We run a group of business hotels where night staff carry food, parcels and toiletries to the rooms.
We want a self-driving delivery robot that takes these from reception to the guest's door.

1. We need 1,000 a year, all alike.
2. It carries two guests' orders apart, 10 kg each, in bags up to 230 mm deep, 250 mm wide and 230 mm high. Each guest reaches only their own order. A spilt half-litre drink stays inside and is easily washed out.
3. At most 550 mm long, 520 mm wide, 1,150 mm high and 55 kg empty. It turns round within a 700 mm circle.
4. Fully loaded, it drives at 1 m/s, climbs 1 in 12 ramps and crosses 10 mm sills.
5. It finds its way among people, luggage and glass doors, and stops short of a stair head from full speed. At 0.3 m/s, a touch at the front stops it before hard bodywork reaches the person.
6. Standing empty, it does not fall when pushed with 40 N at its top, from any side.
7. It runs six hours on a charge and recharges itself within five. Our dock gives 29.2 V at 4 A through two contacts, the minus at 77 mm and the plus at 103 mm above the floor. It may arrive 25 mm to one side and 4 mm high or low.
8. A closing compartment presses an arm with no more than 80 N. A locked one withstands 300 N by hand.
9. Without power it stays put on a ramp. Staff can then push it away and free the goods.
10. It calls our lifts by LoRa radio, uses Wi-Fi and the mobile network, and guides guests by screen and voice.
11. A technician changes the battery on site without dismantling the body.
12. The maker is a service-robot firm with its own assembly hall, and suppliers for castings, machining, wire, plastics, electronics, sheet metal, rubber and printed parts.

**Design reasoning**

**What the floor asks of the drive**

I design for 50 kg empty and 70 kg loaded. A 1 in 12 ramp pulls with 70 × 9.81 × 0.083 = 57 N, or 2.0 N m at each of two 140 mm wheels. A 10 mm sill is harder. A 75 mm castor standing against it needs 0.93 of its load as thrust.

Turning decides where the drive goes. With the axle 80 mm from the tail of a 550 mm body, the nose would sweep a 940 mm circle. I put the two driven wheels in the middle of a 460 mm body with 70 mm corners. The furthest point, on the front contact edge, is then 290 mm from the centre, so the circle is 580 mm.

Four castors carry the body. Rigid drive wheels would lose the floor: a 10 mm sill under the front castors lifts the axle by 10 × 173/298 = 5.8 mm. So each drive wheel trails on a rocker, with 9 mm of travel each way between rubber sleeves on a deck post. The spring gives 4.5 × (74 − 59) = 68 N. Through its lever of 94/72 that is 88 N at the tyre, and the wheel's own weight brings it to about 117 N. Springing the castors instead would let the tower sway at every start.

The pivot lies 72 mm ahead of the axle and 44.5 mm up, so thrust presses the tyres down by a further 44.5/72 = 0.62 of itself. At a sill a loaded castor pair carries about (687 − 234)/2 = 227 N and needs 210 N of thrust. The tyres then bear 234 + 0.62 × 210 = 364 N, which asks for a friction of 0.58. Braking relieves the tyres by the same share, which lengthens every stop and is counted under the stairs below.

I buy 5.5 inch hub motors of 5 N m rated and 10 N m peak torque. The peak gives 2 × 10/0.07 = 286 N. They are quiet and need no gearbox, but nothing in them holds a ramp. Each therefore has a spring-applied brake of 3.2 N m, and the pair holds 91 N against 57 N.

**Seeing low, and carrying a tower over the gap**

A scanner on the cap would look over suitcases. I set it in the nose with its beam about 219 mm up, and it needs a slot free over 240 degrees. The tower therefore stands on four 83 mm posts behind the slot.

Below the slot, a 3 mm steel deck stands on six posts over a 6.35 mm chassis plate. The castors hang from plates raised above the chassis, which keeps the chassis and battery low. Ultrasonic sensors find glass, three depth cameras see what lies above or below the beam, and four drop sensors watch the floor.

**Two bays, two sashes**

Two 250 mm bags side by side would leave 20 mm of the permitted width for all walls, so the bays are stacked. Hinged doors would swing into the guest. An upper door that rose by 300 mm would reach 1,247 mm, over the height limit.

So the upper door slides down outside the lower one, and the lower door slides up inside the upper. At the ends of their travel the two sashes always cover at least one bay, so both never stand fully open together. Halfway they could leave a gap at each bay, so the control runs one door at a time.

The front uprights are 20 mm slotted aluminium profile and serve as the doors' tracks. Each door weighs about 0.7 kg. It has a moulded acetal rack on each wing, and a cross shaft with two 39 mm pinions keeps it level. If the far pinion took the whole 0.4 N m, the 6 mm shaft would let that wing lag by 0.3 mm. The worm motor gives 0.4/0.0195 = 20.5 N against 7 N of weight plus friction, and makes the 300 mm stroke in 3 s. Its clutch slips at 1 N m, or 51 N at the door. A sprung bolt locks each shut door, with or without power.

**Making a thousand a year**

Plates and sheet brackets are laser-cut, most of them folded too, so a changed hole needs no tool. Base shells, bay floors and ceilings, end panels and cap have bosses, ribs and wells, and are moulded in ABS. The tower skins and doors are tall and curve one way only. They are cut from coloured ABS sheet and bent hot, which avoids moulds up to 680 mm long. The skins hang from the roof and can grow downward when warm. Posts are tapped bar. The wheel carrier is milled, because its axle seat, pivot bore and damper threads must agree.

The spill trays are vacuum formed. In each stands a moulded ABS grid, level with the rim, so a bag stays clear of a spilt drink and slides out along the ribs. About 279 × 283 × 22 mm holds 1.6 litres beside the grid.

**Power, cables and stopping**

The 25.6 V, 15 Ah pack sits in a drawer behind the tail panel. Two stop buttons are in series, one in the nose and one beside the doors. One channel asks the drive for a quick stop. The other drops the drive relay after the robot has braked, and the brakes close. A spring-return key lifts the brakes for pushing and is fed ahead of the stops.

Motor leads loop freely to the drive. Base and tower wiring part at plugs just above the tower floor.

**Assembly and service**

The chassis gets its posts, rockers, castors and battery first, then the finished deck. The tower is built on the bench: uprights, lower bay, shelf with its door drive, both doors, upper bay, roof. It is lowered on, screwed down and plugged in. Shells, skins, service panel and cap close it. For a new battery the technician removes four panel screws and two tray screws, parts the plugs and pulls the drawer out.

**Check against the brief**

- Volume: the processes suit 1,000 a year; not costed.
- Orders: met for size. The tray's grid is about 260 by 252 mm, with 241 mm of height between it and the ceiling's sensor. The bay floor under 10 kg is to be tested, and so is the control that keeps one guest from the other's order.
- Spill: half a litre is held on a ramp on paper, but not yet in a quick stop. On a 1 in 12 climb the drink runs toward the door. A tray 8 mm deep inside, with a 20 degree ramp in front for the bag, would keep only 8 × (96 − 22)/2 × 285 mm there, or 0.08 litre. This one is 22 mm deep inside, and its front wall takes 6 mm from the wedge. That keeps 22 × (264 − 6)/2 × 277 mm, or 0.79 litre, less at most 0.1 for the grid. The depth leaves 11 mm above a 230 mm bag. A quick stop tilts the drink twice as much as the ramp, if only for 0.6 s, and may throw some over the rim: at that tilt the tray keeps 22 × (132 − 6)/2 × 277 mm, or 0.38 litre. The bays are not sealed, so the tray must become 28 mm deep inside, which leaves 5 mm above the bag, and then be tested. Washing is met: the 292 mm wide tray and its grid lie loose and lift out of the 312 mm wide bay.
- Size: met, 476 × 455 × 1,020 mm over contact edge, stop button and screen. Turning circle met, 580 mm.
- Mass: 48 kg estimated, to be weighed.
- Speed: not shown. 820 degrees a second on a 140 mm tyre is 1.0 m/s, with nothing to spare for a flattened tyre or a low battery; the motor's loaded speed is to be confirmed. Ramp met, 2.0 of 5 N m before rolling drag. Sill: 210 of 286 N, grip to be tested. Under a drive wheel a 10 mm sill uses up the 9 mm of travel, and the rubber sleeve takes the rest.
- Finding its way: the sensors are fitted; to be tested.
- Stairs: held on paper down to a friction of 0.42 if it reacts within 50 ms, to be tested; missed from full speed on wetter floors. At a friction of 0.7 the loaded tyres brake with 0.7 × 234/(1 + 0.7 × 0.62) = 114 N, or 1.6 m/s², so it stops in 310 mm. At a friction of 0.5 the tyres brake with only 89 N, so it needs 70 × 1²/(2 × 89) = 0.39 m. Drop sensors dipped by 28 degrees would look only 360 mm beyond the front castors, and it could go down the stairs. They dip by 20 degrees and look 500 mm ahead, which leaves 110 ms to react. Just after reversing, the castors point forward and take 48 mm of that, so it must start slowly. The flatter beam returns about 40% of the light; a lost echo counts as a stair, so dark carpets are to be tested for false stops. For wet stone the controller must keep to 0.7 m/s within 2 m of the stair heads on its map, where a friction of 0.18 is enough. A robot that has lost its place must keep to 0.7 m/s everywhere until it finds it again; one that mistakes its place lacks that guard. This stays open: stiffer damper springs, or drop sensors that look further, must be worked out.
- Touch at 0.3 m/s: missed. The edge stands 11 mm ahead of the shell and switches within 3 mm. The 8 mm left stops it from √(2 × 1.6 × 0.008) = 0.16 m/s. Against a flat wall the cap leaves 3 mm, good for 0.1 m/s. At a friction of 0.5, stopping from 0.3 m/s takes 70 × 0.3²/(2 × 89) = 35 mm, so a deeper, soft edge must stand at least 38 mm ahead of the cap, where it now stands 6 mm, plus the reaction distance. This widens the turning circle to 2 × (290 + 38 − 6) = 644 mm, which leaves 28 mm for the reaction; whether the 10 mm high bumper can carry such an edge is to be checked.
- Push: 40 N is held on paper, to be tested. The worst case is toward the tail with the rear castors turned forward. It leans about 4 degrees onto the rebound sleeves, and then resists 471 × (0.115 − 0.021)/1.02 = 43 N. That is little in hand, and a sudden push can carry it further. At 9 degrees, though, the tail of the bumper meets the floor, 96 mm behind the castors' axles. To tip over that takes 471 × (0.211 − 0.054)/1.02 = 72 N, so the castors can stay where they are and the body short.
- Running: 384 Wh at an estimated mean of 55 W gives 7.0 h, to be confirmed. Charging takes 15/4 = 3.75 h plus the taper with the electronics asleep; what they draw meanwhile lengthens it, so the five hours are to be tested.
- Dock: open until the buyer gives the size of the dock's contacts. Strips 76 mm long and 12 mm high at the given heights take contacts up to 12 − 2 × 4 = 4 mm high, with nothing over for tolerances.
- Closing force: 51 N from the clutch plus 7 N of door is 58 N; the clutch's scatter is to be tested.
- Forced door: the bolt is rated at 500 N, but it bears on one plastic rack, so 300 N is to be tested.
- No power: met for holding down to a friction of 57/(234 − 0.62 × 57) = 0.29, nose down; missed for release. With a flat pack, the brake levers and door cords lie behind the base shells, so staff must first take both shells off. That keeps guests away from them; a key-locked flap over the brake lever in each shell must do so instead, with the door cord led down to it through the deck, at the cost of a mould change.
- Radio, screen and voice: fitted; lift calls are to be tested.
- Battery: met; the pack passes between the chassis tabs with 2 mm to spare on each side.

**Not yet fit for crowds**

The model that follows has neither the deeper edge nor the flaps over the brake levers, nor the deeper tray, nor an answer for wet stair heads. All four hold up its release, first the edge and the stairs, where people could come to harm.

design.py (build123d, millimetres) builds the pieces and their assembly, and ends with product, the parts list, where each made piece names the folder of its shop programs. Its other words: bodies: what moves as one, the first standing still; joins: how the copies of a body hold; joints: a tree, each at 0 in the pose drawn; stops: copies that meet at the end of a range; loops: pins that close a linkage; couples: gears, screws, belts and cables; rolls: how it runs on the floor; springs: their two ends; cables: drawn only; order: each copy with the way it comes from, and how far; show: about six seconds of the product at work; along: threaded on before the wire is fixed; carries: the load of its use; yearly: how many are made in a year; spec: the ratings, loads, sizes and flows of such a product; drives: what moves each axis; tools: tool points with their payload; harnesses: wires and cables with their ends, holds and runs, cut to length. Part 1 of 4:

FILE: design.py
"""Hotel delivery robot. The nose (-x) carries the lidar and leads; the two bays open toward +x; left is -y."""
import math
from functools import cache

from build123d import *


SIDES = (-1, 1)
UP, DOWN = (0, 0, 1), (0, 0, -1)
STANDING = (Align.CENTER, Align.CENTER, Align.MIN)
HANGING = (Align.CENTER, Align.CENTER, Align.MAX)


def pairs(*points):
    """Each point on the left and on the right."""
    return [(x, side * y) for side in SIDES for x, y in points]


def four(x, y, centre=(0, 0)):
    return [(centre[0] + a, centre[1] + b) for a, b in pairs((-x, y), (x, y))]


def polar(radius, angle, centre=(0, 0)):
    return (centre[0] + radius * math.cos(math.radians(angle)), centre[1] + radius * math.sin(math.radians(angle)))


# Stock, walls and holes
SLAB, PLATE, SHEET, PCB = 6.35, 3.04, 1.9, 1.6
BEND = {SLAB: 6.5, PLATE: 3.2, SHEET: 2.5}
SKIN, WALL, RIB, DRAFT, GAP = 3, 2.5, 1.6, 1, 0.3
CLEAR = {3: 3.4, 4: 4.5, 5: 5.5, 6: 6.6}  # ISO 273 medium
CLINCH = {4: 5.4}
PILOT, BOSS = 2.8, 7  # for 3.5 thread-forming screws
INSERT_D, INSERT_L, INSERT_BOSS, SPACER_L = 5, 8, 9, 25
GROMMET_HOLE, GROMMET_BORE, GROMMET_LIP = 25, 20, 30
WASHER, MOUNT_H = 0.5, 4.6

# Plan of base, tower and cap: straight flanks, round corners, bowed ends
LENGTH, CORNER = 460, 70
WIDTH, BOW = 420, 2000
CORNER_Y = WIDTH / 2 - CORNER
BOW_X = LENGTH / 2 - BOW
BOW_ANGLE = math.degrees(math.asin(CORNER_Y / (BOW - CORNER)))
CORNER_X = polar(BOW - CORNER, BOW_ANGLE, (BOW_X, 0))[0]

# Heights; for a plate, its top
BUMPER_Z, SHELL_Z, FLOOR_Z, BAY_PITCH, BAND_Z, HEIGHT = 15, 26, 275, 340, 992, 1000
SHELF_Z, ROOF_Z = FLOOR_Z + BAY_PITCH, FLOOR_Z + 2 * BAY_PITCH
SLOT_POST, DECK_POST, POST_D, POST_THREAD = 83, 155, 16, 12
DECK_Z = FLOOR_Z - PLATE - SLOT_POST
CHASSIS_Z = DECK_Z - PLATE - DECK_POST

# Base shell and its openings
CURL, CURL_Z, SEAM_DRAFT, EDGE_DRAFT = 30, 9, 0.7, 0.5
SLOT_Z, SLOT_TOP, SLOT_END = 205, 233, -47
NOTCH_L, NOTCH_TOP = 33, 249
GROOVE_Z, GROOVE_TOP, GROOVE_START, GROOVE_DEEP = 233, 253, 119, 15
OVAL_AT, OVAL = (-37, 222), (20, 10)
SHELL_SCREW_Z, WELL_D = (64, 213), 11
VENTS = (((21, 64), 12, 4), ((23, 213), 20, 6), ((28, 245), 16, 2))
CORNER_VENT_AT, CORNER_VENT = (-214, 246), (10, 12)
LAMP_X, LAMP_Z, LENS, LENS_FLANGE = 192, 171, (42, 32), 3
END_PANEL, END_PANEL_Z, END_PANEL_X, END_PANEL_RIM = (170, 138), 97, 228.5, 8  # the battery passes through its opening
END_TAB_Y, END_PANEL_RIB, SONAR_D, SONAR_SEAT = 62, 34, 18, 17.6
END_PANEL_ROWS, SONARS = ((END_TAB_Y, -41), (53, 41)), [(side * END_TAB_Y, 21) for side in SIDES]
END_PANEL_SCREWS = [(side * x, y) for x, y in END_PANEL_ROWS for side in SIDES]
STRIP, STRIP_Y, STRIP_STUD = (76, 12), (-20, 6), 24
SEAM_TAB_X, SEAM_TAB_W, SEAM_TAB_H, SEAM_SCREW_Y, SEAM_SCREW_DROP = 226.9, 36, 20, 10, 13
SUNK_HEAD = 6.72  # ISO 10642 M3
SEAM_TABS = ((-1, DECK_Z), (1, DECK_Z), (-1, FLOOR_Z))  # end and plate
BUMPER_INSET, BUMPER_WALL, BUMPER_FLANGE = 9, 4, 23
BUMPER_LUGS = four(190, 20)
BUMPER_SCREWS = four(75, 189) + BUMPER_LUGS
EDGE, EDGE_WRAP, EDGE_Z, EDGE_WAY = (20, 9), 60, 20, 10  # safety edge, 6 ahead of the cap: depth and height, degrees round each corner

# Chassis, castors and wheels
CHASSIS_INSET, DECK_INSET = 7, 8
END_TAB_X, END_TAB_W, END_NOTCH, END_BLADE = 211, 20, 156, (30, 96)  # the battery passes between the tabs, which back the end panels to the top
WHEEL_D, WHEEL_W, TRACK = 140, 45, 340
WHEEL_NOTCH, BRAKE_NOTCH = (136, 144), (54, 128)
AXLE_D, AXLE_FLATS, AXLE_BORE, AXLE_L = 15, 12, 7.5, 81
DRUM_D, YOKE_D, STATOR_D, STACK, STATOR_TEETH, POLES = 118, 110, 98, 24, 24, 20
BRAKE_D, BRAKE_L = 71, 16
LEVER, LEVER_Z, LEVER_LEAN, LEVER_THROW = (85, 10, 3), -35, 20, 30  # pulled toward the nose, it lifts the brake without current
CASTOR_X, CASTOR_Y, CASTOR_H, CASTOR_D, CASTOR_W, CASTOR_TRAIL, CASTOR_ROOM = 149, 133, 100, 75, 25, 24, 64
CASTORS = four(CASTOR_X, CASTOR_Y)
CASTOR_PLATE, CASTOR_HOLES = 60, four(24, 24)  # 60 x 60 castor plate
BEAM_POSTS, BEAM_POST = four(21, 58, (-CASTOR_X, 0)), CASTOR_H - CHASSIS_Z
TAIL_POSTS, TAIL_POST_RIM = pairs((77, 133), (77, 84), (160, 60)), 9  # each rear castor has a bracket of its own, beside the battery's way
GUARD_Y, GUARD_L, GUARD_H, GUARD_FOOT, GUARD_SCREWS = 201, 200, 46, 20, [(-90, 13), (90, 13)]
SLOT_POSTS = pairs((-42, 178), (92, 184))  # outside the bays, where a driver reaches the tower's screws

# Suspension: all four castors are fast to the chassis, and each drive wheel trails on a rocker under a coil-over damper.
# The pivot lies ahead of the wheel, so that thrust presses the tyre down by a further 0.6 of itself
PIVOT_X, PIVOT_Z, PIVOT_D, PIVOT_PLAY, ROCKER_Y = -72, 44.5, 12, 0.04, 110
CARRIER_X, CARRIER_W, CARRIER_Z, CARRIER_STEP, CARRIER_BELLY = (-83, 28), 40, 34, -60, 48
CLAMP_X, CLAMP_SCREWS, CLAMP_NIP, CLAMP_Z = -26, four(16, 12), 0.15, WHEEL_D / 2 + AXLE_FLATS / 2
PIVOT_BUSH, DOOR_BUSH, BUSH_FLANGE = (PIVOT_D, 14, 12, 20), (6, 8, 8, 12), 1  # bore, seat, length, flange
BUSH_PRESS = 0.005  # oversize of a plastic bush, as a share of its seat
EAR_X, EAR_T, EAR_H, PIVOT_SCREWS, PIVOT_THREAD = (-11, 33), 10, 25, [(13, 0), (27, 0)], 8
EAR_Y = CARRIER_W / 2 + BUSH_FLANGE + GAP + EAR_T
CIRCLIP, CIRCLIP_GROOVE, PIVOT_END = 1, (11.5, 1.1), 3  # DIN 471 12 x 1
CIRCLIP_Y = EAR_Y + GAP
PIVOT_L = 2 * (CIRCLIP_Y + CIRCLIP_GROOVE[1] + PIVOT_END)
STOP_X, FORK_X, FORK_W, FORK_DEEP = 50, 58, 19, 21  # the axle clamp's fork moves between two rubber sleeves on a deck post
ROCK = 7.5  # 9 each way at the wheel; a sill of 13 under the front castors asks for 7.5
STOP_D, STOP_BORE = 32, 15.6  # rubber tube, stretched onto the post
FORK_LOW, FORK_HIGH = (PIVOT_Z + polar(FORK_X - PIVOT_X, turn)[1] + polar(z - PIVOT_Z, turn)[0] for z, turn in ((CLAMP_Z, -ROCK), (CLAMP_Z + SLAB, ROCK)))
BUMP_L, REBOUND_L = round(DECK_Z - PLATE - FORK_HIGH), round(FORK_LOW - CHASSIS_Z)
DAMPER_X, DAMPER_L, DAMPER_STROKE, DAMPER_TUBE, DAMPER_ROD = 22, 115, 30, (15, 61), 4
SHOULDER, SHOULDER_THREAD, EYE_D = (6, 12), (5, 9.5), 13  # ISO 7379 6 x 12, M5
HANGER, HANGER_WALL, HANGER_L, HANGER_EYE, HANGER_SCREWS = 31.75, SLAB, 20, 15, [(14, 0), (26, 0)]  # 1 1/4 x 1/4 inch angle under the deck
DAMPER_Z = DECK_Z - PLATE - HANGER_EYE - DAMPER_L
SPRING_D, SPRING_WIRE, SPRING_SEAT, SPRING_FITTED, SPRING_FREE, SPRING_RATE = 22, 2.2, 34, 59, 74, 4.5  # each tyre stands on 117 N
STOP_POSTS = pairs((STOP_X, ROCKER_Y))
DECK_POSTS = STOP_POSTS + four(84, 168)

# Battery, electronics and sensors of the base
BATTERY, BATTERY_X, BATTERY_PAD = (150, 90, 130), 92, 3
STRAP_W, STRAP_X, STRAP_REACH, STRAP_LIP, STRAP_SCREWS, PAD, PAD_Y = 50, -12, 70, 28, four(15, 61), (44, 20, 3), 30
STRAP_H = SHEET + BATTERY[2] + BATTERY_PAD - GAP  # the felt pads bear lightly, and let the pack slide
TRAY_BACK, TRAY_LIP, TRAY_LIP_W, TRAY_PULL, TRAY_RAIL, TRAY_SCREWS = 110, 28, 42, 36, 20, pairs((92, 35))
DRIVE, DRIVE_AT, DRIVE_SCREWS = (116, 92, 34), (-116, 0), four(64, 39)
COMPUTER, COMPUTER_AT, COMPUTER_SCREWS = (120, 96, 46), (130, -80), four(48, 54)
UNIT_FLANGE = 3
DROP_AT, DROP_SPLAY, DROP_DIP = (212, 65), 15, 20  # each meets the floor 500 ahead of the castors and 40 outside them
DROP_BRACKET, DROP_LENS, DROP_SCREWS, DROP_FOOT_SCREWS = (30, 18, 46), 27, [(-12, 0), (12, 0)], [(-11, 0), (-18, 0)]  # foot, width, leg
DROP_WINDOWS, DROP_WINDOW = [(-70, 53), (70, 53)], (16, 20)
LIDAR_X, LIDAR, LIDAR_SCREWS = -170, (56, 56, 21), four(21.5, 21.5)
CONTROLLER, CONTROLLER_AT = (90, 120), (-68, 0)
POWER, POWER_AT = (130, 96), (118, 86)
BOARD_EDGE, STANDOFF_L, STANDOFF_D = 5, 10, 4.2
BOARD_Z = DECK_Z - PLATE + STANDOFF_L
CONTROLLER_HOLES, POWER_HOLES = (four(l / 2 - BOARD_EDGE, w / 2 - BOARD_EDGE) for l, w in (CONTROLLER, POWER))
STANDOFFS = [(at[0] + x, at[1] + y) for at, spots in ((CONTROLLER_AT, CONTROLLER_HOLES), (POWER_AT, POWER_HOLES)) for x, y in spots]
LAMP_TAB, LAMP_TAB_W, LAMP_TAB_H, LAMP_BOARD, LAMP_HOLES = 48, 40, 32, (40, 28), [(-15, 0), (15, 0)]
DECK_WAYS = {"drive": (-2, 28), "can": (-2, -20), "nose": (-85, 88), "battery": (201, 30), "tail": (201, -2)}
DECK_GROMMETS = list(DECK_WAYS.values())
CAMERA, CAMERA_X, CAMERA_Z, CAMERA_PITCH = (90, 22, 20), 28, 256, 33
CAMERA_EYES = ((14, 16, 3), (12, 12, 0), (17, 18, 2))  # projector, colour lens, infrared lens: width, height, corner
CAMERA_SCREWS, CAMERA_Y = [(-30, 0), (30, 0)], 186.5
BRACKET_FOOT, BRACKET_SCREWS = 26, [(-33, 18), (33, 18)]
VEE = ((-130, 55), (-45, 208))  # back wall of the lidar slot, for a fan of 240 degrees
SLOT_FLOOR_SCREWS, SLOT_ROOF_SCREWS = pairs((-200, 90), (-110, 170)), pairs((-208, 45), (-150, 150))

# Tower frame and skins
PROFILE, PROFILE_BORE, PROFILE_SLOT, PROFILE_LIP, PROFILE_DEEP = 20, 4.2, 6.2, 1.8, 6  # 20 series, slot 6
SEAM_X, JAMB_W, JAMB_WALL = 156, 30.4, 2
POST_X, POST_Y, UPRIGHT_L = SEAM_X - PROFILE / 2, 186, 2 * BAY_PITCH - PLATE  # the front uprights are the doors' tracks
UPRIGHTS = pairs((-105, 196), (POST_X, POST_Y))
SHELF_INSET, ROOF_INSET, SHELF_TAB, SHELF_SCREW_Z = 4, 7, (16, 26), 17
NOSE_SEAM, SKIN_FLOAT = 145, 1.5  # the skins hang from the roof, and grow downward when warm
PORT_AT, PORT_D = (-170, 775), 6
LUG, LUG_L, LUG_WALL, LUG_HOLE, PEG_D, PEG_L, PIN_PRESS = 25, 24, 3, 16, 4, 10, 0.03
LUG_X, NOSE_LUG_ANGLE = (-140, 50), 3.5
SEAM_STRIP, SEAM_STRIP_Z = (2, 18, 290), 170  # behind the seams of the nose skin
RISER_X, RISERS, RISER_TIES = -156, (-105, 105), (50, 170, 290)  # data and power
TOWER_GROMMETS, DOOR_WAY = [(RISER_X, y) for y in RISERS], (-18, -178)
SERVICE, SERVICE_Z, SERVICE_X, SERVICE_DEEP, SERVICE_FLARE = (148, 160), 848, -198, 30, 8
SERVICE_TAB_X, SERVICE_TAB_H, SERVICE_SCREWS, SERVICE_GAP = -175, 84, four(62, 15, (0, 50)), 7.6  # the panel comes out through the skin
NOSE_CAMERA, NOSE_DIP, HOOD, HOOD_WINDOW = (0, 52, 10), 40, (97, 25), (86, 19)  # it sees the floor from 0.45 to 3 m ahead
NOSE_BRACKET_W, NOSE_BRACKET_Z, NOSE_BRACKET_SCREWS, NOSE_PLUG_WAY = 76, 875, [(-25, 33), (25, 33)], ((0, 81), (24, 22))
STOP_AT, ON_AT, RELEASE_AT, DEBUG_AT, DEBUG_DEEP, PANEL_HOLE = (0, -2), (-44, -2), (44, -2), (38, -48), 22, 16.2
SPEAKER, SPEAKER_AT, SPEAKER_SCREWS, SPEAKER_BOSS = 40, (-24, -48), four(16.5, 16.5), 9

# Bays; heights are above the plate that carries the bay
BAY_W, BAY_BACK, BAY_CORNER, BAY_FLOOR, BAY_LIP, APRON_Z, BAY_SILL = 312, -135, 30, 36, 6, 4, 212
BAY_FRONT, BAY_TOP, CHIN, HEADROOM = 168, 303, 22, BAY_PITCH - PLATE
BAY_FEET, CEILING_SCREWS = pairs((-85, 110), (65, 110)) + [(165, 0)], pairs((135, 138), (-80, 138))
SPILL, SPILL_X, SPILL_WALL = (288, 292, 24), 14, 1.8  # keeps half a litre on a 1 in 12 ramp
SPILL_GRID, GRID_PITCH, GRID_TIE = (260, 250), (52, 25), 8  # length and width, pitch of the ribs, depth of the cross ribs
SPILL_FEET, FOOT = BAY_FEET[:4], (12, 8)  # they stand in the floor's screw wells, and keep the tray from sliding
BAY_SENSOR_AT, BAY_LAMP_AT, BAY_UNIT_L = (145, 0), (22, 0), 10

# Doors: two sashes wrap round the cargo face; the upper slides down outside the lower, the lower up inside the upper
DOOR_H, LIFT, DOOR_END_GAP = 367, 300, 5
DOOR_Z = FLOOR_Z + DOOR_END_GAP + DOOR_H / 2
WING_X = 127
GLIDES, GLIDE_GAP, RACK_W, RACK_FRONT, RACK_RIM = (-160, 0, 160), 0.4, 6, 8, 2
RACK_OFF = PROFILE / 2 + GLIDE_GAP
UPPER_DOOR = (POST_Y + RACK_OFF + RACK_W + SKIN, 66, LENGTH / 2)  # half width, corner, front
LOWER_DOOR = (POST_Y - RACK_OFF - RACK_W, 40, LENGTH / 2 - 8)
MODULE, PINION_TEETH, BACKLASH, MESH_PLAY = 1.5, 26, 0.1, 0.4
PINION_R = MODULE * PINION_TEETH / 2
PINION_W, PINION_L, PINION_HUB, SET_SCREW, SET_SCREW_Z = 7, 14, 16, (4, 5), 10.5
SHAFT_D, SHAFT_FLAT, SHAFT_L, SHAFT_X, SHAFT_RISE = 6, 2.5, 400, 104, 22.5  # one cross shaft under the shelf plate, one over it
SHAFT_Z = (SHELF_Z - PLATE - SHAFT_RISE, SHELF_Z + SHAFT_RISE)
MOTOR_Y, BEARING_Y = (-202.3, 185.5), (179.7, -185.5)  # behind the side skins
MOTOR_SCREWS, STAND, STAND_FOOT, STAND_SCREWS = pairs((-25, 9), (8, 9)), (31, 30), 17, pairs((11, 9))
MAGNET, MAGNET_X, MAGNET_IN = (4, 3), 131, 1.5
SENSOR_BOARD, SENSOR_X, SENSOR_HOLES = (32, 34), 119, pairs((0, 11))
BUFFER, BUFFER_OFF = (8, DOOR_END_GAP), 14.5

# Locks: a sprung bolt stands across the end of a shut door's rack, and a solenoid draws it back while the door runs
LOCK_X, LOCK_W, LOCK_H, LOCK_OFF, LOCK_SCREWS = (-34, 16), 20, 22, 14.5, four(10, 7)  # measured from the other door's cross shaft
BOLT, BOLT_X, BOLT_Z, BOLT_THROW = (8, 10), (-26, 17.4), 15, 10
LOCK_EYE, CORD_WAY, LOCK_WAYS = (-26, 13, 12), 6, pairs((35, 180))  # a cord on each release eye ends behind the base shells

# Cap and screen
CAP_WALL, CAP_FLARE, LID_EDGE, CHEEK = 2.8, 4, 5, ((186, 176), (207, 122))
POD, POD_X, POD_CORNER, POD_SKIRT, POD_BLEND = (270, 232), 30, 35, 26, 30
POD_GROOVES, POD_GROOVE, POD_DIMPLE_AT, POD_DIMPLE, POD_MARK = pairs((22, 103)), (160, 3), (-32, 92), 7, 0.8
SCREEN, SCREEN_AT, SCREEN_TILT, SCREEN_CORNER, SCREEN_LAP, GLASS, GASKET = (120, 190), (88, 0, 1012), 2.5, 6, 6, 1.5, 0.5
LCD = (100, 165, 12)  # 7 inch module
SCREEN_PLANE = Plane(Location(SCREEN_AT, (0, SCREEN_TILT, 0)))
CAP_SCREWS, BAND_SCREWS = pairs((-76, 88), (204, 35)), pairs((-60, 190), (90, 190))
CAP_STOP_X, CAP_STOP_HOLE = 118, 16.27  # a second stop button stands out of the band's right flank, by the doors, in a 41/64 inch hole
SCREEN_BOARD, SCREEN_BOARD_AT, SCREEN_BOARD_SCREWS = (64, 84, 20), (-122, -8), four(24, 48)
RADIO, RADIO_AT, RADIO_SCREWS = (50, 30, 14), (50, -150), pairs((0, 21))

# Bridges for cable ties: x, y and the cable's heading
DECK_TIES = {"tail 1": (45, 10, 0), "tail 2": (150, 10, 0), "tail 3": (170, -6, 0), "nose": (-125, 45, 90), "lidar 1": (-92, -76, 0), "lidar 2": (0, -76, 0), "camera": (30, 66, 90),
             "data": (-20, -96, 0), "lift": (-12, -138, 90), "tower": (-12, 112, 0), "left brake": (2, -58, 90), "right brake": (2, 78, 90),
             **{f"{end} {hand} {k}": (x, side * y, 90) for end, x, near in (("nose", -160, 70), ("tail", 200, 90)) for hand, side in (("left", -1), ("right", 1)) for k, y in ((1, near), (2, 125))}}
ROOF_TIES = {"roof": (-108, 72, 135), "lan": (-80, -112, 0), "radio": (-30, -150, 0)}
WALL_TIES = {"low 1": (-18, -1, 385, 90), "low 2": (60, -1, 450, 90), "high 1": (-70, 1, 800, 0), "high 2": (40, 1, 800, 0), "high 3": (60, 1, 890, 90)}  # x, side, z, slope

# Sockets of the bought units: plug, mouth, way out, way along the pins
SOCKET = {"USB-A": (13, 6, 12), "USB-C": (9, 3.4, 7), "RJ45": (12, 11, 13), "XT60 2": (16, 8.6, 8), "JST VH 2": (8.4, 9, 7), "Mini-Fit 2x5": (22.4, 10, 10),
          "JST XH 2": (7.8, 6.2, 5), "FFC 20": (11.4, 1.2, 3), **{f"JST PH {n}": (2 * n + 2.2, 5, 4.5) for n in (2, 3, 4, 5, 6)}}
X, Y, NX, NY = (1, 0, 0), (0, 1, 0), (-1, 0, 0), (0, -1, 0)
PORTS = {
    "Servo drive": {"left": ("Mini-Fit 2x5", (58, -20, 22), X, Y), "right": ("Mini-Fit 2x5", (58, 20, 22), X, Y),
                    "power": ("XT60 2", (36, 28, 34), UP, Y), "can": ("JST PH 4", (36, -20, 34), UP, Y)},
    "Battery": {"power": ("XT60 2", (BATTERY[0] / 2, 26, 100), X, Y), "data": ("JST PH 3", (BATTERY[0] / 2, -26, 100), X, Y)},
    "Computer": {"left camera": ("USB-A", (-60, -36, 30), NX, Y), "nose camera": ("USB-A", (-60, -14, 30), NX, Y), "lan": ("RJ45", (-60, 8, 30), NX, Y),
                 "lidar": ("JST PH 5", (-60, 2, 10), NX, Y), "can": ("JST PH 3", (-60, 36, 30), NX, Y),
                 "right camera": ("USB-A", (-44, 48, 30), Y, X), "power": ("JST VH 2", (-10, 48, 30), Y, X)},
    "Screen computer": {"lan": ("RJ45", (32, -26, 11), X, Y), "power": ("JST XH 2", (-10, 42, 12), Y, X), "screen": ("FFC 20", (32, 8, 16), X, Y),
                     "speaker": ("JST PH 2", (6, 42, 12), Y, X), "radio": ("JST PH 4", (10, -42, 12), NY, X), "debug": ("JST PH 5", (-10, -42, 12), NY, X)},
    "Depth camera": {"usb": ("USB-C", (0, 0, 0), DOWN, X)},
    "Lidar": {"data": ("JST PH 5", (28, 0, 6), X, Y)},
    "Ultrasonic sensor": {"bus": ("JST PH 4", (0, 0, -20), DOWN, X)},
    "Drop sensor": {"out": ("JST PH 3", (0, 0, -12), DOWN, Y)},
    "Bay sensor": {"bus": ("JST PH 4", (0, 0, -BAY_UNIT_L), DOWN, Y)},
    "Bay lamp": {"feed": ("JST PH 2", (0, 0, -BAY_UNIT_L), DOWN, Y)},
    "Debug port": {"usb": ("USB-C", (0, 0, -DEBUG_DEEP), DOWN, X)},
    "Door motor": {"leads": ("JST PH 6", (-76, 0, -12.5), NX, Y)},
    "Door lock": {"coil": ("JST PH 2", (LOCK_X[0], 0, BOLT_Z), NX, Y)},
    "Radio module": {"data": ("JST PH 4", (-25, 0, 8), NX, Y)},
    "Touchscreen": {"video": ("FFC 20", (LCD[0] / 2, 0, -9), X, Y)},
}


# ---------------------------------------------------------------- features

def facing(point, normal, across=None):
    """A place at the point, with its z along the normal."""
    return Location(Plane(origin=point, x_dir=across, z_dir=normal))


def level(points, z, normal=UP):
    return [facing((x, y, z), normal, X) for x, y in points]


def around(centres, points):
    return [(a + x, b + y) for a, b in centres for x, y in points]


def holes(places, d, depth):
    """Holes that run from each place against its z."""
    with Locations(*places):
        Cylinder(d / 2, depth, align=HANGING, mode=Mode.SUBTRACT)


def pegs(places, d, height, draft=0, mode=Mode.ADD):
    """Round bosses that are d across at each place and widen along its z."""
    with Locations(*places):
        if draft:
            Cone(d / 2, d / 2 + height * math.tan(math.radians(draft)), height, align=STANDING, mode=mode)
        else:
            Cylinder(d / 2, height, align=STANDING, mode=mode)


def screw_bosses(tips, height, d=BOSS, pilot=PILOT):
    pegs(tips, d, height + GAP, DRAFT)
    pegs(tips, pilot, height, -DRAFT / 2, Mode.SUBTRACT)


def wells(feet, depth):
    """Hollow feet, each with a screw's seat at its bottom."""
    pegs(feet, WELL_D + 4, depth - WALL + GAP, 2)
    pegs([foot * Pos(0, 0, WALL) for foot in feet], WELL_D, depth, 2, Mode.SUBTRACT)
    pegs(feet, CLEAR[5], WALL, mode=Mode.SUBTRACT)


def insert_holes(tips, depth):
    """Seats of heat-set inserts, cored on toward the wall."""
    pegs(tips, INSERT_D, INSERT_L, mode=Mode.SUBTRACT)
    pegs([tip * Pos(0, 0, INSERT_L) for tip in tips], CLEAR[4], depth - INSERT_L, -DRAFT / 2, Mode.SUBTRACT)


def block(x, y, z, mode=Mode.ADD):
    """A box between two values on each axis."""
    with Locations(tuple(sum(span) / 2 for span in (x, y, z))):
        Box(*(abs(b - a) for a, b in (x, y, z)), mode=mode)


def circles(points, d):
    with Locations(*points):
        Circle(d / 2, mode=Mode.SUBTRACT)


def sockets(unit):
    for plug, mouth, out, row in PORTS[unit].values():
        with Locations(facing(mouth, out, row)):
            Box(*SOCKET[plug], align=HANGING, mode=Mode.SUBTRACT)
            if plug in ("RJ45", "XT60 2"):  # the carrier of the contacts
                with Locations((0, 0, -2)):
                    Box(9, 2, SOCKET[plug][2], align=HANGING)


@cache
def plan(inset=0, cheeks=False):
    """The robot's outline from above; with cheeks, its corners over the doors are cut away."""
    r, x, y = CORNER - inset, LENGTH / 2 - inset, WIDTH / 2 - inset
    corner = [polar(r, a, (CORNER_X, CORNER_Y)) for a in (45, BOW_ANGLE)]
    cheek = [(a - 1.4 * inset, b - 0.4 * inset) for a, b in CHEEK]
    with BuildSketch() as outline:
        with BuildLine():
            for end, (mid, tip) in ((-1, corner), (1, cheek if cheeks else corner)):
                ThreePointArc((end * tip[0], -tip[1]), (end * x, 0), (end * tip[0], tip[1]))
                for side in SIDES:
                    ThreePointArc((end * CORNER_X, side * y), (end * mid[0], side * mid[1]), (end * tip[0], side * tip[1]))
            for side in SIDES:
                Line((-CORNER_X, side * y), (CORNER_X, side * y))
        make_face()
    return outline.face()


@cache
def rounded(length, width, corner, grow=0):
    with BuildSketch() as outline:
        RectangleRounded(length + 2 * grow, width + 2 * grow, corner + grow)
    return outline.face()


def stack(shape, *rows):
    """A solid with straight walls through shape(value) at each (z, value)."""
    return Solid.make_loft([shape(value).outer_wire().moved(Pos(0, 0, z)) for z, value in rows], ruled=True)


def pan(size, corner, z0, z1, draft, grow=0):
    """A rounded block of that size at z0, which widens toward z1."""
    return stack(lambda g: rounded(*size, corner, g), (z0, grow), (z1, grow + abs(z1 - z0) * math.tan(math.radians(draft))))


def rib(start, end, normal, height):
    """A drafted rib on the wall between two points."""
    a, b = Vector(start), Vector(end)
    root, lean = Plane(origin=(a + b) / 2, x_dir=b - a, z_dir=normal), 2 * height * math.tan(math.radians(DRAFT))
    return Solid.make_loft([Wire.make_rect((b - a).length - less, RIB - less, root.offset(z)) for z, less in ((-GAP, 0), (height, lean))], ruled=True)


def folded(plane, points, thickness, width):
    """Sheet folded along a line of points on its middle, and as wide on both sides of the plane."""
    with BuildPart() as sheet:
        with BuildSketch(plane):
            with BuildLine():
                FilletPolyline(*points, radius=BEND[thickness] + thickness / 2)
            trace(line_width=thickness)
        extrude(amount=width / 2, both=True)
    return sheet.part


def door_corner(half_width, corner, front):
    """The centre of a door's corner, and the angle at which it meets the bow."""
    angle = math.degrees(math.asin((half_width - corner) / (BOW - corner)))
    return polar(BOW - corner, angle, (front - BOW, 0)), angle


def bay_plan(inset=0):
    """The floor of a bay, from the outside of its wall to the sill."""
    back = BAY_BACK - SKIN
    return rounded(BAY_SILL - back, BAY_W + 2 * SKIN, BAY_CORNER + SKIN, -inset).moved(Pos((BAY_SILL + back) / 2, 0))


def bay_rim(z0, z1, inset, x):
    """A drafted rim that follows the bay's outline between two values of x."""
    lean = abs(z1 - z0) * math.tan(math.radians(DRAFT))
    with BuildPart() as rim:
        add(stack(bay_plan, (z0, inset), (z1, inset + lean)))
        add(stack(bay_plan, (z0, inset + WALL), (z1, inset + WALL - lean)), mode=Mode.SUBTRACT)
        with Locations((sum(x) / 2, 0)):
            add(pan((x[1] - x[0], WIDTH), 10, z0, z1, -5), mode=Mode.INTERSECT)
    return rim.part


@cache
def gear_outline(teeth):
    """Involute teeth of 20 degrees, one of them on +x."""
    pressure, pitch = math.radians(20), MODULE * teeth / 2
    base, root, tip = pitch * math.cos(pressure), pitch - 1.25 * MODULE, pitch + MODULE

    def half(r):
        roll = math.acos(min(base / r, 1))
        thick = MODULE * math.pi / 2 - BACKLASH
        return math.degrees(thick / (2 * pitch) + math.tan(pressure) - pressure - math.tan(roll) + roll)

    edges, step = [], 360 / teeth
    for k in range(teeth):
        rise, fall = ([polar(r, k * step + side * half(r)) for r in (root, (root + tip) / 2, tip)] for side in SIDES)
        edges += [Edge.make_three_point_arc(*rise), Edge.make_three_point_arc(rise[2], polar(tip, k * step), fall[2]),
                  Edge.make_three_point_arc(*fall[::-1]), Edge.make_line(fall[0], polar(root, (k + 1) * step - half(root)))]
    return Face(Wire(edges))


@cache
def camera_eyes(grow=0):
    with BuildSketch() as eyes:
        for k, (w, h, corner) in enumerate(CAMERA_EYES):
            with Locations(((k - 1) * CAMERA_PITCH, 0)):
                RectangleRounded(w + 2 * grow, h + 2 * grow, corner + grow) if corner else Circle(w / 2 + grow)
    return eyes.sketch


def seam_screws(x, side, tabs=SEAM_TABS):
    return [facing((end * x, side * SEAM_SCREW_Y, z - SEAM_SCREW_DROP), (end, 0, 0)) for end, z in tabs]


def seam_tab(end):
    """A tab folded down from a plate's end, to which both base shells are screwed."""
    root, x = SEAM_TAB_X - PLATE - BEND[PLATE] - 1, SEAM_TAB_X - PLATE / 2
    block((end * root, end * LENGTH), (-SEAM_TAB_W / 2 - PLATE, SEAM_TAB_W / 2 + PLATE), (0, PLATE), Mode.SUBTRACT)
    add(folded(Plane.XZ, [(end * root, PLATE / 2), (end * x, PLATE / 2), (end * x, PLATE - SEAM_TAB_H)], PLATE, SEAM_TAB_W))
    holes([screw for side in SIDES for screw in seam_screws(SEAM_TAB_X, side, [(end, PLATE)])], 3, PLATE)


def tie_slots(ties):
    """Two slots with a bridge between them for each cable tie."""
    for x, y, angle in ties.values():
        with Locations(Location((x, y), angle)):
            with Locations(*pairs((0, 4.5))):
                SlotOverall(8, 3.5, mode=Mode.SUBTRACT)


LAMP_PLACES = [facing((*polar(LAMP_TAB, a, at), LAMP_Z), (*polar(1, a), 0), (*polar(1, a + 90), 0))
               for at, a in zip(four(CORNER_X, CORNER_Y), (225, 315, 135, 45))]


def lug_places(z, normal):
    """Two lugs on the left skin, two on the right and two on the nose skin; a lug's x points inward."""
    flanks = [facing((x, side * (WIDTH / 2 - SKIN), z), normal, (0, -side, 0)) for side in SIDES for x in LUG_X]
    seat = math.sqrt((BOW - SKIN) ** 2 - (LUG_L / 2) ** 2)
    return flanks + [facing((*polar(-seat, side * NOSE_LUG_ANGLE, (-BOW_X, 0)), z), normal, (*polar(1, side * NOSE_LUG_ANGLE), 0)) for side in SIDES]


LOW_LUGS, HIGH_LUGS = lug_places(FLOOR_Z + SKIN_FLOAT, UP), lug_places(ROOF_Z + LUG_WALL, DOWN)
MID_LUGS = lug_places(SHELF_Z + SKIN_FLOAT, UP)
SKIN_PEGS, SHELF_PEGS, SKIN_SCREWS = ([tuple((lug * Pos(LUG_HOLE, 0)).position)[:2] for lug in lugs] for lugs in (LOW_LUGS, MID_LUGS, HIGH_LUGS))
MOTORS, BEARINGS = ([facing((SHAFT_X, y, z), web, foot) for y, z, web, foot in zip(seats, SHAFT_Z, webs, (UP, DOWN))]
                    for seats, webs in ((MOTOR_Y, (NY, Y)), (BEARING_Y, (NY, NY))))
STAND_SEAT = facing((SHAFT_RISE - SHEET, 0, 0), NX, DOWN)
LOCKS = [facing((bearing * Pos(-LOCK_OFF, 0, SHEET - PLATE)).position, Y, X) for bearing in BEARINGS[::-1]]
LOCK_EYES = [tuple((lock * Pos(LOCK_EYE)).position) for lock in LOCKS]
STAND_HOLES = [tuple((place * STAND_SEAT * Pos(*p)).position)[:2] for place in MOTORS + BEARINGS for p in STAND_SCREWS]
SHELF_SEATS = [Location(at, turn) * Pos(PROFILE / 2, 0) for at, turn in zip(UPRIGHTS, (90, 180, 270, 180))]  # faces of the uprights
GUARD_PLACES = [Rot(0, 0, turn) * Pos(0, -GUARD_Y, CHASSIS_Z) for turn in (0, 180)]
BRACKET_PLACES = [Location((CAMERA_X, side * CAMERA_Y, DECK_Z), turn) for side, turn in zip(SIDES, (0, 180))]
GUARD_HOLES, BRACKET_HOLES = ([tuple((place * Pos(*p)).position)[:2] for place in places for p in points]
                              for places, points in ((GUARD_PLACES, GUARD_SCREWS), (BRACKET_PLACES, BRACKET_SCREWS)))
STRAP_HOLES, TRAY_HOLES = around([(BATTERY_X + STRAP_X, 0)], STRAP_SCREWS), around([(BATTERY_X, 0)], TRAY_SCREWS)
PIVOTS = pairs((PIVOT_X, ROCKER_Y))
EARS = around(PIVOTS, pairs((0, EAR_Y - EAR_T / 2)))
PIVOT_HOLES = around(EARS, PIVOT_SCREWS)
HANGERS = [facing((DAMPER_X, side * (ROCKER_Y - CARRIER_W / 2), DECK_Z - PLATE), DOWN, (0, side, 0)) for side in SIDES]
HANGER_HOLES = [tuple((place * Pos(*p)).position)[:2] for place in HANGERS for p in HANGER_SCREWS]
CAP_STOP = facing((CAP_STOP_X, (WIDTH + CAP_FLARE) / 2, (ROOF_Z + BAND_Z) / 2), (0, BAND_Z - ROOF_Z, -CAP_FLARE), X)
DROP_BRACKETS = [Location((x, y, DECK_Z - PLATE), turn) for (x, y), turn in zip(four(*DROP_AT), (180 + DROP_SPLAY, -DROP_SPLAY, 180 - DROP_SPLAY, DROP_SPLAY))]
DROP_SEAT = Pos(0, 0, -SHEET / 2) * Rot(0, 90 + DROP_DIP, 0) * Pos(DROP_LENS, 0, -SHEET / 2)  # the back of the bracket's leg, with z along the beam
DROP_HOLES = [tuple((place * Pos(*p)).position)[:2] for place in DROP_BRACKETS for p in DROP_FOOT_SCREWS]
SERVICE_PLACE = facing((SERVICE_X, 0, SERVICE_Z), NX, NY)
HOOD_FACE = Location(NOSE_CAMERA, (NOSE_DIP, 0, 0))
NOSE_SEAT = SERVICE_PLACE * HOOD_FACE * Pos(0, 0, -CAMERA[2] - WALL - 2 * GAP)
DECK_NUTS = BRACKET_HOLES + around([COMPUTER_AT], COMPUTER_SCREWS)


# ---------------------------------------------------------------- base frame

def make_chassis_plate():
    root = END_TAB_X - SLAB - BEND[SLAB] - 1
    with BuildPart() as plate:
        with BuildSketch():
            add(plan(CHASSIS_INSET))
            Rectangle(2 * (END_PANEL_X - END_PANEL_RIM - 1), WIDTH, mode=Mode.INTERSECT)
            for length, y in (WHEEL_NOTCH, BRAKE_NOTCH):
                with Locations(*pairs((0, y + 50))):
                    RectangleRounded(length, 100, 6, mode=Mode.SUBTRACT)
            with Locations((-root - 20, 0), (root + 20, 0)):
                RectangleRounded(40, END_NOTCH, 3, mode=Mode.SUBTRACT)
            circles(CASTORS, 2 * CASTOR_ROOM)
            circles(DECK_POSTS + BEAM_POSTS + TAIL_POSTS, CLEAR[6])
            circles(PIVOT_HOLES, CLEAR[5])
            circles(GUARD_HOLES + STRAP_HOLES + TRAY_HOLES + around([DRIVE_AT], DRIVE_SCREWS) + BUMPER_SCREWS, 4)
            with Locations((-14, 0)), GridLocations(14, 0, 3, 1):  # cooling air
                SlotOverall(90, 7, rotation=90, mode=Mode.SUBTRACT)
        extrude(amount=SLAB, dir=UP)
        for end in SIDES:
            x, middle = end * (END_TAB_X - SLAB / 2), END_PANEL_Z - CHASSIS_Z + SLAB
            face = Plane((end * END_TAB_X, 0, middle), (0, end, 0), (end, 0, 0))
            add([folded(Plane.XZ.offset(side * END_TAB_Y), [(end * root, SLAB / 2), (x, SLAB / 2), (x, middle)], SLAB, END_TAB_W) for side in SIDES])
            with BuildSketch(face), Locations((-END_TAB_Y, 0), (END_TAB_Y, 0)):
                RectangleRounded(*END_BLADE, 4)
            extrude(amount=-SLAB)
            holes([face.location * Pos(*p) for p in END_PANEL_SCREWS], 4, SLAB)
            holes([face.location * Pos(*p) for p in SONARS], SONAR_D + 3, SLAB)
    return plate.part


def make_castor_beam():
    """Carries both front castors."""
    with BuildPart() as beam:
        with BuildSketch():
            RectangleRounded(CASTOR_PLATE + 6, 2 * CASTOR_Y + CASTOR_PLATE + 6, 8)
            circles(around(pairs((0, CASTOR_Y)), CASTOR_HOLES), 6)
            circles(around([(CASTOR_X, 0)], BEAM_POSTS), CLEAR[6])
        extrude(amount=SLAB)
    return beam.part


def make_castor_bracket():
    """Carries the right rear castor on three posts; the left one is turned over."""
    pad, rim = CASTOR_PLATE / 2 + 3, TAIL_POST_RIM
    outer, inner, back = posts = TAIL_POSTS[3:]
    with BuildPart() as bracket:
        with BuildSketch() as outline:
            Polygon((outer[0] - rim, outer[1] + rim), (inner[0] - rim, inner[1] - rim), (back[0] + rim, back[1] - 1.5 * rim),
                    (CASTOR_X + pad, CASTOR_Y - pad), (CASTOR_X + pad, CASTOR_Y + pad), (CASTOR_X - pad, CASTOR_Y + pad), align=None)
            fillet(outline.vertices(), 6)
            circles(posts, CLEAR[6])
            circles(around([(CASTOR_X, CASTOR_Y)], CASTOR_HOLES), 6)
        extrude(amount=SLAB)
    return bracket.part


def post(d, length):
    with BuildPart() as rod:
        Cylinder(d / 2, length, align=STANDING)
        chamfer(rod.edges().filter_by(GeomType.CIRCLE), 0.5)
        holes([Pos(0, 0, length), facing((0, 0, 0), DOWN)], 6, POST_THREAD)
        holes([Pos(0, 0, length), facing((0, 0, 0), DOWN)], 5, POST_THREAD + 3)
    return rod.part


def make_beam_post():
    return post(POST_D, BEAM_POST)


def make_deck_post():
    return post(POST_D, DECK_POST)


def make_slot_post():
    return post(POST_D, SLOT_POST)


def make_wheel_carrier():
    """Its origin lies on the floor under the axle; it serves on either side."""
    seat, width = CLAMP_Z - CLAMP_NIP, (-CARRIER_W / 2, CARRIER_W / 2)
    eyes = [facing((DAMPER_X, y, DAMPER_Z), (0, y, 0)) for y in width]
    with BuildPart() as carrier:
        block(CARRIER_X, width, (CARRIER_Z, seat))
        holes([facing((PIVOT_X, width[1], PIVOT_Z), Y)], PIVOT_BUSH[1], CARRIER_W)
        chamfer(carrier.edges().filter_by(GeomType.CIRCLE), 0.5)
        block((CARRIER_STEP, CARRIER_X[1]), width, (CARRIER_Z, CARRIER_BELLY), Mode.SUBTRACT)
        with Locations((0, 0, CLAMP_Z)):
            Box(AXLE_D + 0.1, CARRIER_W, AXLE_FLATS, align=HANGING, mode=Mode.SUBTRACT)
        for threads, d, core in ((level(CLAMP_SCREWS, seat), 6, 5), (eyes, SHOULDER_THREAD[0], 4.2)):
            holes(threads, d, POST_THREAD)
            holes(threads, core, POST_THREAD + 3)
    return carrier.part


def make_axle_clamp():
    with BuildPart() as clamp:
        with BuildSketch():
            with Locations((FORK_X, 0)):
                RectangleRounded(FORK_X - CLAMP_X, CARRIER_W, 4, align=(Align.MAX, Align.CENTER))
                SlotOverall(2 * FORK_DEEP, FORK_W, mode=Mode.SUBTRACT)
            circles(CLAMP_SCREWS, CLEAR[6])
        extrude(amount=SLAB)
    return clamp.part


def make_pivot_bracket():
    """One stands on the chassis on each side of a carrier; its origin lies under the pin."""
    with BuildPart() as bracket:
        block(EAR_X, (-EAR_T / 2, EAR_T / 2), (0, EAR_H))
        holes([facing((0, EAR_T / 2, PIVOT_Z - CHASSIS_Z), Y)], PIVOT_D, EAR_T)
        holes([Pos(0, 0, EAR_H)], SET_SCREW[0], EAR_H / 2)
        holes(level(PIVOT_SCREWS, 0, DOWN), 5, PIVOT_THREAD)
        holes(level(PIVOT_SCREWS, 0, DOWN), 4.2, PIVOT_THREAD + 3)
    return bracket.part


def make_damper_hanger():
    with BuildPart() as hanger:
        with BuildSketch(Plane.XZ):
            Rectangle(HANGER, HANGER_WALL, align=Align.MIN)
            Rectangle(HANGER_WALL, HANGER, align=Align.MIN)
        extrude(amount=HANGER_L / 2, both=True)
        holes(level(HANGER_SCREWS, HANGER_WALL), 4, HANGER_WALL)
        holes([facing((0, 0, HANGER_EYE), NX)], SHOULDER_THREAD[0], HANGER_WALL)
    return hanger.part


def make_pivot_pin():
    with BuildPart() as pin:
        Cylinder((PIVOT_D - PIVOT_PLAY) / 2, PIVOT_L)
        chamfer(pin.edges().filter_by(GeomType.CIRCLE), 0.8)
        with Locations(*[facing((0, 0, side * CIRCLIP_Y), (0, 0, side)) for side in SIDES]):
            add(tube(2 * PIVOT_D, *CIRCLIP_GROOVE), mode=Mode.SUBTRACT)
    return pin.part


def tube(outside, inside, length):
    with BuildPart() as sleeve:
        with BuildSketch():
            Circle(outside / 2)
            Circle(inside / 2, mode=Mode.SUBTRACT)
        extrude(amount=length)
    return sleeve.part


def make_bump_stop():
    return tube(STOP_D, STOP_BORE, BUMP_L)


def make_rebound_stop():
    return tube(STOP_D, STOP_BORE, REBOUND_L)


def make_wheel_guard():
    """Closes the wheel's notch, and takes the shell's lower screw."""
    between = GUARD_L / 2 - GUARD_FOOT
    with BuildPart() as guard:
        add(folded(Plane.YZ, [(GUARD_FOOT + 1, SHEET / 2), (SHEET / 2, SHEET / 2), (SHEET / 2, GUARD_H)], SHEET, GUARD_L))
        fillet(guard.edges().filter_by(Axis.Y).group_by(Axis.Z)[-1], 20)
        block((-between, between), (-1, 2 * GUARD_FOOT), (-1, SHEET + BEND[SHEET] + 1), Mode.SUBTRACT)
        holes([facing((0, 0, SHELL_SCREW_Z[0] - CHASSIS_Z), NY)], CLINCH[4], SHEET)
        holes(level(GUARD_SCREWS, SHEET), CLEAR[4], SHEET)
    return guard.part


def make_battery_tray():
    """A drawer: it slides out of the tail with the battery, from under the clamps."""
    x, flat = BATTERY[0] / 2 + GAP + SHEET / 2, BATTERY[0] / 2 - BEND[SHEET] - 1
    with BuildPart() as tray:
        add(folded(Plane.XZ, [(-x, TRAY_BACK), (-x, SHEET / 2), (x, SHEET / 2), (x, TRAY_LIP), (x + TRAY_PULL, TRAY_LIP)], SHEET, TRAY_LIP_W))
        fillet(tray.edges().filter_by(Axis.X).group_by(Axis.Z)[-1] + tray.edges().filter_by(Axis.Z).group_by(Axis.X)[-1], 5)
        holes([Pos(x + TRAY_PULL - 15, 0, TRAY_LIP + SHEET)], 22, 2 * SHEET)  # for a finger
        with BuildSketch():
            Rectangle(2 * flat, BATTERY[1] - TRAY_RAIL)
            for end, y in TRAY_SCREWS:
                with Locations((-flat, y)):
                    RectangleRounded(flat + end + TRAY_RAIL / 2, TRAY_RAIL, 5, align=(Align.MIN, Align.CENTER))
            circles(TRAY_SCREWS, CLEAR[4])
        extrude(amount=SHEET)
    return tray.part


def make_battery_clamp():
    y, top = BATTERY[1] / 2 + GAP + SHEET / 2, STRAP_H + SHEET / 2
    with BuildPart() as clamp:
        add(folded(Plane.YZ, [(STRAP_REACH, SHEET / 2), (y, SHEET / 2), (y, top), (y - STRAP_LIP, top)], SHEET, STRAP_W))
        toes = clamp.edges().filter_by(Axis.Z).group_by(Axis.Y)
        fillet(toes[0] + toes[-1], 5)
        holes(level(STRAP_SCREWS[2:], SHEET), CLEAR[4], SHEET)
    return clamp.part


def make_battery_pad():
    with BuildPart() as pad:
        extrude(rounded(*PAD), amount=BATTERY_PAD)
    return pad.part


def make_deck():
    root, lower = PLATE + BEND[PLATE] + 1, Pos(0, 0, PLATE - DECK_Z)
    with BuildPart() as deck:
        with BuildSketch():
            add(plan(DECK_INSET))
            circles(DECK_POSTS + SLOT_POSTS, CLEAR[6])
            circles(DECK_GROMMETS, GROMMET_HOLE)
            circles(STANDOFFS, STANDOFF_D)
            circles(SLOT_FLOOR_SCREWS + HANGER_HOLES, CLEAR[4])
            circles(around([(LIDAR_X, 0)], LIDAR_SCREWS) + DROP_HOLES, CLEAR[3])
            circles(DECK_NUTS, CLINCH[4])
            tie_slots(DECK_TIES)
        extrude(amount=PLATE)
        for end in SIDES:
            seam_tab(end)
        for place in LAMP_PLACES:  # each corner is folded down to carry a lamp board
            face = Plane(lower * place)
            with Locations(face.offset(-root)):
                Box(2 * CORNER, CORNER, CORNER, align=STANDING, mode=Mode.SUBTRACT)
            section = Plane((face.origin.X, face.origin.Y, PLATE / 2), face.z_dir, -face.x_dir)
            add(folded(section, [(-root - 1, 0), (-PLATE / 2, 0), (-PLATE / 2, PLATE / 2 - LAMP_TAB_H)], PLATE, LAMP_TAB_W))
            holes([lower * place * Pos(*p) for p in LAMP_HOLES], 3, PLATE)
    return deck.part


def make_drop_bracket():
    """Hangs under the deck, and aims a drop sensor at the floor ahead."""
    foot, width, leg = DROP_BRACKET
    face = DROP_SEAT * Pos(0, 0, SHEET)
    with BuildPart() as bracket:
        add(folded(Plane.XZ, [(-foot, -SHEET / 2), (0, -SHEET / 2), polar(leg, -90 - DROP_DIP, (0, -SHEET / 2))], SHEET, width))
        holes([face], 11, SHEET)
        holes([face * Pos(*p) for p in DROP_SCREWS], CLEAR[3], SHEET)
        holes(level(DROP_FOOT_SCREWS, 0), 3, SHEET)
    return bracket.part


def make_camera_bracket():
    z = CAMERA_Z - DECK_Z
    with BuildPart() as bracket:
        add(folded(Plane.YZ, [(BRACKET_FOOT, SHEET / 2), (SHEET / 2, SHEET / 2), (SHEET / 2, z + CAMERA[1] / 2)], SHEET, CAMERA[0]))
        fillet(bracket.edges().filter_by(Axis.Y).group_by(Axis.Z)[-1] + bracket.edges().filter_by(Axis.Z).group_by(Axis.Y)[-1], 4)
        with BuildSketch(Plane.XZ):
            with Locations((0, z)):
                RectangleRounded(18, 11, 3)
                with Locations(*CAMERA_SCREWS):
                    Circle(CLEAR[3] / 2)
            with Locations(*[(side * CAMERA_X, SHELL_SCREW_Z[1] - DECK_Z) for side in SIDES]):
                Circle(CLINCH[4] / 2)
        extrude(amount=-SHEET, mode=Mode.SUBTRACT)
        holes(level(BRACKET_SCREWS, SHEET), CLEAR[4], SHEET)
    return bracket.part

# ---------------------------------------------------------------- base shells

def base_body(inset):
    """The left half of the base; its bowed ends run out at the draft angle across the seam."""
    flank, over = inset - WIDTH / 2, 10
    corner = [polar(CORNER - inset, -a, (CORNER_X, -CORNER_Y)) for a in (90, 45, BOW_ANGLE)]
    bow = [polar(BOW - inset, -a, (BOW_X, 0)) for a in (BOW_ANGLE, BOW_ANGLE / 2, SEAM_DRAFT)]
    seam = bow[2][0] + (over - bow[2][1]) * math.tan(math.radians(SEAM_DRAFT))
    with BuildPart() as body:
        with BuildSketch(Plane.XY.offset(CURL_Z + inset)):
            with BuildLine():
                ThreePointArc(*corner)
                ThreePointArc(*bow)
                Line(bow[2], (seam, over))
                mirror(about=Plane.YZ)
                Line((-seam, over), (seam, over))
                Line((-CORNER_X, flank), (CORNER_X, flank))
            make_face()
        extrude(amount=FLOOR_Z, dir=UP)
        fillet(body.edges().group_by(Axis.Z)[0].sort_by(Axis.Y)[:-1], CURL - inset)
    return body.part


def shell_span():
    """What lies between the left shell's drafted top and bottom edges."""
    lean = WIDTH / 2 * math.tan(math.radians(EDGE_DRAFT))
    with BuildPart() as span:
        with BuildSketch(Plane.YZ):
            Polygon((-WIDTH / 2, FLOOR_Z), (-WIDTH / 2, SHELL_Z), (-GAP, SHELL_Z + lean), (-GAP, FLOOR_Z - lean), align=None)
        extrude(amount=LENGTH, both=True)
    return span.part


def panel_notch():
    """The room of the end panels in the left shell."""
    with BuildPart() as notch:
        with BuildSketch(Plane.YZ) as outline:
            with Locations((0, END_PANEL_Z - CURL / 2)):
                Trapezoid(END_PANEL[1] + CURL + 3, END_PANEL[0] / 2 + 0.6, 90 - SEAM_DRAFT, rotation=90, align=(Align.CENTER, Align.MIN))
            fillet(outline.vertices().group_by(Axis.X)[0], 8)
        extrude(amount=LENGTH, both=True)
    return notch.part


@cache
def shell_moulding():
    inside = -WIDTH / 2 + SKIN
    with BuildPart() as shell:
        add(base_body(0))
        add(base_body(SKIN), mode=Mode.SUBTRACT)
        add(shell_span(), mode=Mode.INTERSECT)
        add([rib((x, inside, CURL_Z + CURL + 5), (x, inside, SLOT_Z - 8), Y, DECK_INSET - SKIN - GAP) for x in (-140, -70, 70, 140)])
        with BuildSketch(Plane.XZ.offset(WIDTH / 2)):
            with Locations((SLOT_END, SLOT_Z)):
                RectangleRounded(LENGTH, SLOT_TOP - SLOT_Z, 3, align=(Align.MAX, Align.MIN))
                RectangleRounded(NOTCH_L, NOTCH_TOP - SLOT_Z, 3, align=(Align.MAX, Align.MIN))
            with Locations((GROOVE_START, GROOVE_Z)):
                RectangleRounded(LENGTH, GROOVE_TOP - GROOVE_Z, 2, align=(Align.MIN, Align.MIN))
            with Locations((-LAMP_X, LAMP_Z), (LAMP_X, LAMP_Z)):
                SlotOverall(*LENS)
            with Locations(CORNER_VENT_AT):
                RectangleRounded(*CORNER_VENT, 3)
        extrude(amount=-WIDTH / 2, taper=EDGE_DRAFT, mode=Mode.SUBTRACT)
        with BuildSketch(Plane.XZ):
            with Locations((CAMERA_X, CAMERA_Z)):
                add(camera_eyes(GAP))
            with Locations(OVAL_AT):
                SlotOverall(*OVAL, rotation=90)
            for at, length, height in VENTS:
                with Locations(at):
                    SlotOverall(length, height)
        extrude(amount=WIDTH, mode=Mode.SUBTRACT)
        add(panel_notch(), mode=Mode.SUBTRACT)
        for z, y in zip(SHELL_SCREW_Z, (GUARD_Y, CAMERA_Y)):
            foot = facing((0, -y, z), NY)
            pegs([foot], WELL_D + 4, WIDTH / 2 - y - 1, DRAFT)
            pegs([foot * Pos(0, 0, WALL)], WELL_D, WIDTH / 2 - y, DRAFT, Mode.SUBTRACT)
            pegs([foot], CLEAR[5], WALL, mode=Mode.SUBTRACT)
    return shell.part


def make_left_base_shell():
    with BuildPart() as shell:
        add(shell_moulding())
        with Locations(*seam_screws(LENGTH / 2, -1)):
            CounterSinkHole(CLEAR[3] / 2, SUNK_HEAD / 2, 2 * SKIN, 90)
    return shell.part


def mirrored(piece):
    with BuildPart() as other:
        mirror(piece, about=Plane.XZ)
    return other.part


def make_right_base_shell():
    return mirrored(make_left_base_shell())


def make_lamp_lens():
    """Its origin is the centre of the base's corner."""
    with BuildPart() as lens:
        for outside, inside, grow in ((CORNER, CORNER - SKIN, -0.15), (CORNER - SKIN, CORNER - SKIN - 1.2, LENS_FLANGE)):
            with BuildPart():
                with BuildSketch(Plane.XZ), Locations((LAMP_X - CORNER_X, 0)):
                    SlotOverall(LENS[0] + 2 * grow, LENS[1] + 2 * grow)
                extrude(amount=CORNER, taper=EDGE_DRAFT)
                Cylinder(outside, CORNER, mode=Mode.INTERSECT)
                Cylinder(inside, CORNER, mode=Mode.SUBTRACT)
    return lens.part


def groove_room(grow):
    """The room of the groove, or what lies within grow of it."""
    low, high, lean = GROOVE_Z - grow, GROOVE_TOP + grow, 1
    with BuildPart() as room:
        block((GROOVE_START - grow, LENGTH), (-WIDTH, GAP), (low, high))
        add(stack(plan, (low, 0), (low + lean, GROOVE_DEEP + grow), (high - lean, GROOVE_DEEP + grow), (high, 0)), mode=Mode.SUBTRACT)
    return room.part


def make_groove_liner():
    lap = 8
    with BuildPart() as liner:
        block((GROOVE_START - lap, LENGTH), (-WIDTH, 0), (GROOVE_Z - lap, GROOVE_TOP + lap))
        add(stack(plan, (0, SKIN + 2), (FLOOR_Z, SKIN + 2)), mode=Mode.SUBTRACT)
        add(groove_room(2))
        add(groove_room(0), mode=Mode.SUBTRACT)
        add(stack(plan, (0, SKIN), (FLOOR_Z, SKIN)), mode=Mode.INTERSECT)
        split(bisect_by=Plane.XZ.offset(GAP))
    return liner.part


def edge_way(grow=0):
    """The notch in the bumper for the safety edge's lead."""
    return pan((3 * EDGE_WAY, EDGE_WAY), 2, EDGE_Z - 2, SHELL_Z, 3, grow).moved(Pos(BUMPER_INSET - LENGTH / 2, 0))


def make_bumper():
    top, inner = CHASSIS_Z - SLAB, BUMPER_INSET + BUMPER_WALL
    with BuildPart() as bumper:
        with BuildSketch(Plane.XY.offset(top)):
            add(plan(inner - 1))
            add(plan(BUMPER_INSET + BUMPER_FLANGE), mode=Mode.SUBTRACT)
            with Locations(*BUMPER_LUGS):
                Circle(12)
            with Locations(*four(CASTOR_X + 50, CASTOR_Y + 50)):
                RectangleRounded(100 + 2 * CASTOR_ROOM, 100 + 2 * CASTOR_ROOM, CASTOR_ROOM, mode=Mode.SUBTRACT)
            Rectangle(WHEEL_NOTCH[0], WIDTH, mode=Mode.SUBTRACT)
            circles(BUMPER_SCREWS, CLEAR[5])  # wide, for the scatter of the shrinkage
        extrude(amount=SKIN, dir=DOWN)
        with BuildPart() as skirt:
            add(stack(plan, (BUMPER_Z, BUMPER_INSET + GAP), (top, BUMPER_INSET)))
            add(stack(plan, (BUMPER_Z, inner - GAP), (top, inner)), mode=Mode.SUBTRACT)
            fillet(skirt.edges().group_by(Axis.Z)[0], 1.5)
        add(edge_way(), mode=Mode.SUBTRACT)
    return bumper.part


@cache
def lidar_fan(back=0):
    """What lies ahead of the slot's back wall, shifted back by that much."""
    (x0, y0), (x1, y1) = VEE
    half = [(x0 + back, y0), (x1 + back, y1), (x1 + back, WIDTH), (-LENGTH, WIDTH)]
    return Face(Wire.make_polygon(half + [(x, -y) for x, y in half[::-1]]))


def make_slot_floor():
    low, fit = SLOT_Z - WALL, SKIN + GAP
    with BuildPart() as floor:
        add(stack(lidar_fan, (low, SKIN), (SLOT_TOP - GAP, SKIN - 0.5)))
        add(stack(lidar_fan, (SLOT_Z, 0), (SLOT_TOP, 0.5)), mode=Mode.SUBTRACT)
        add(stack(plan, (low, fit), (SLOT_TOP, fit + 0.5)), mode=Mode.INTERSECT)
        with BuildSketch(Plane.XY.offset(low)), Locations((LIDAR_X, 0)):
            RectangleRounded(LIDAR[0] + 2, LIDAR[1] + 2, 7)
        extrude(amount=WALL, mode=Mode.SUBTRACT)
        holes(level([(x, y) for x, y in DECK_POSTS if x < 0], SLOT_Z), 12, WALL)  # for the driver
        screw_bosses(level(SLOT_FLOOR_SCREWS, DECK_Z), low - DECK_Z)
    return floor.part
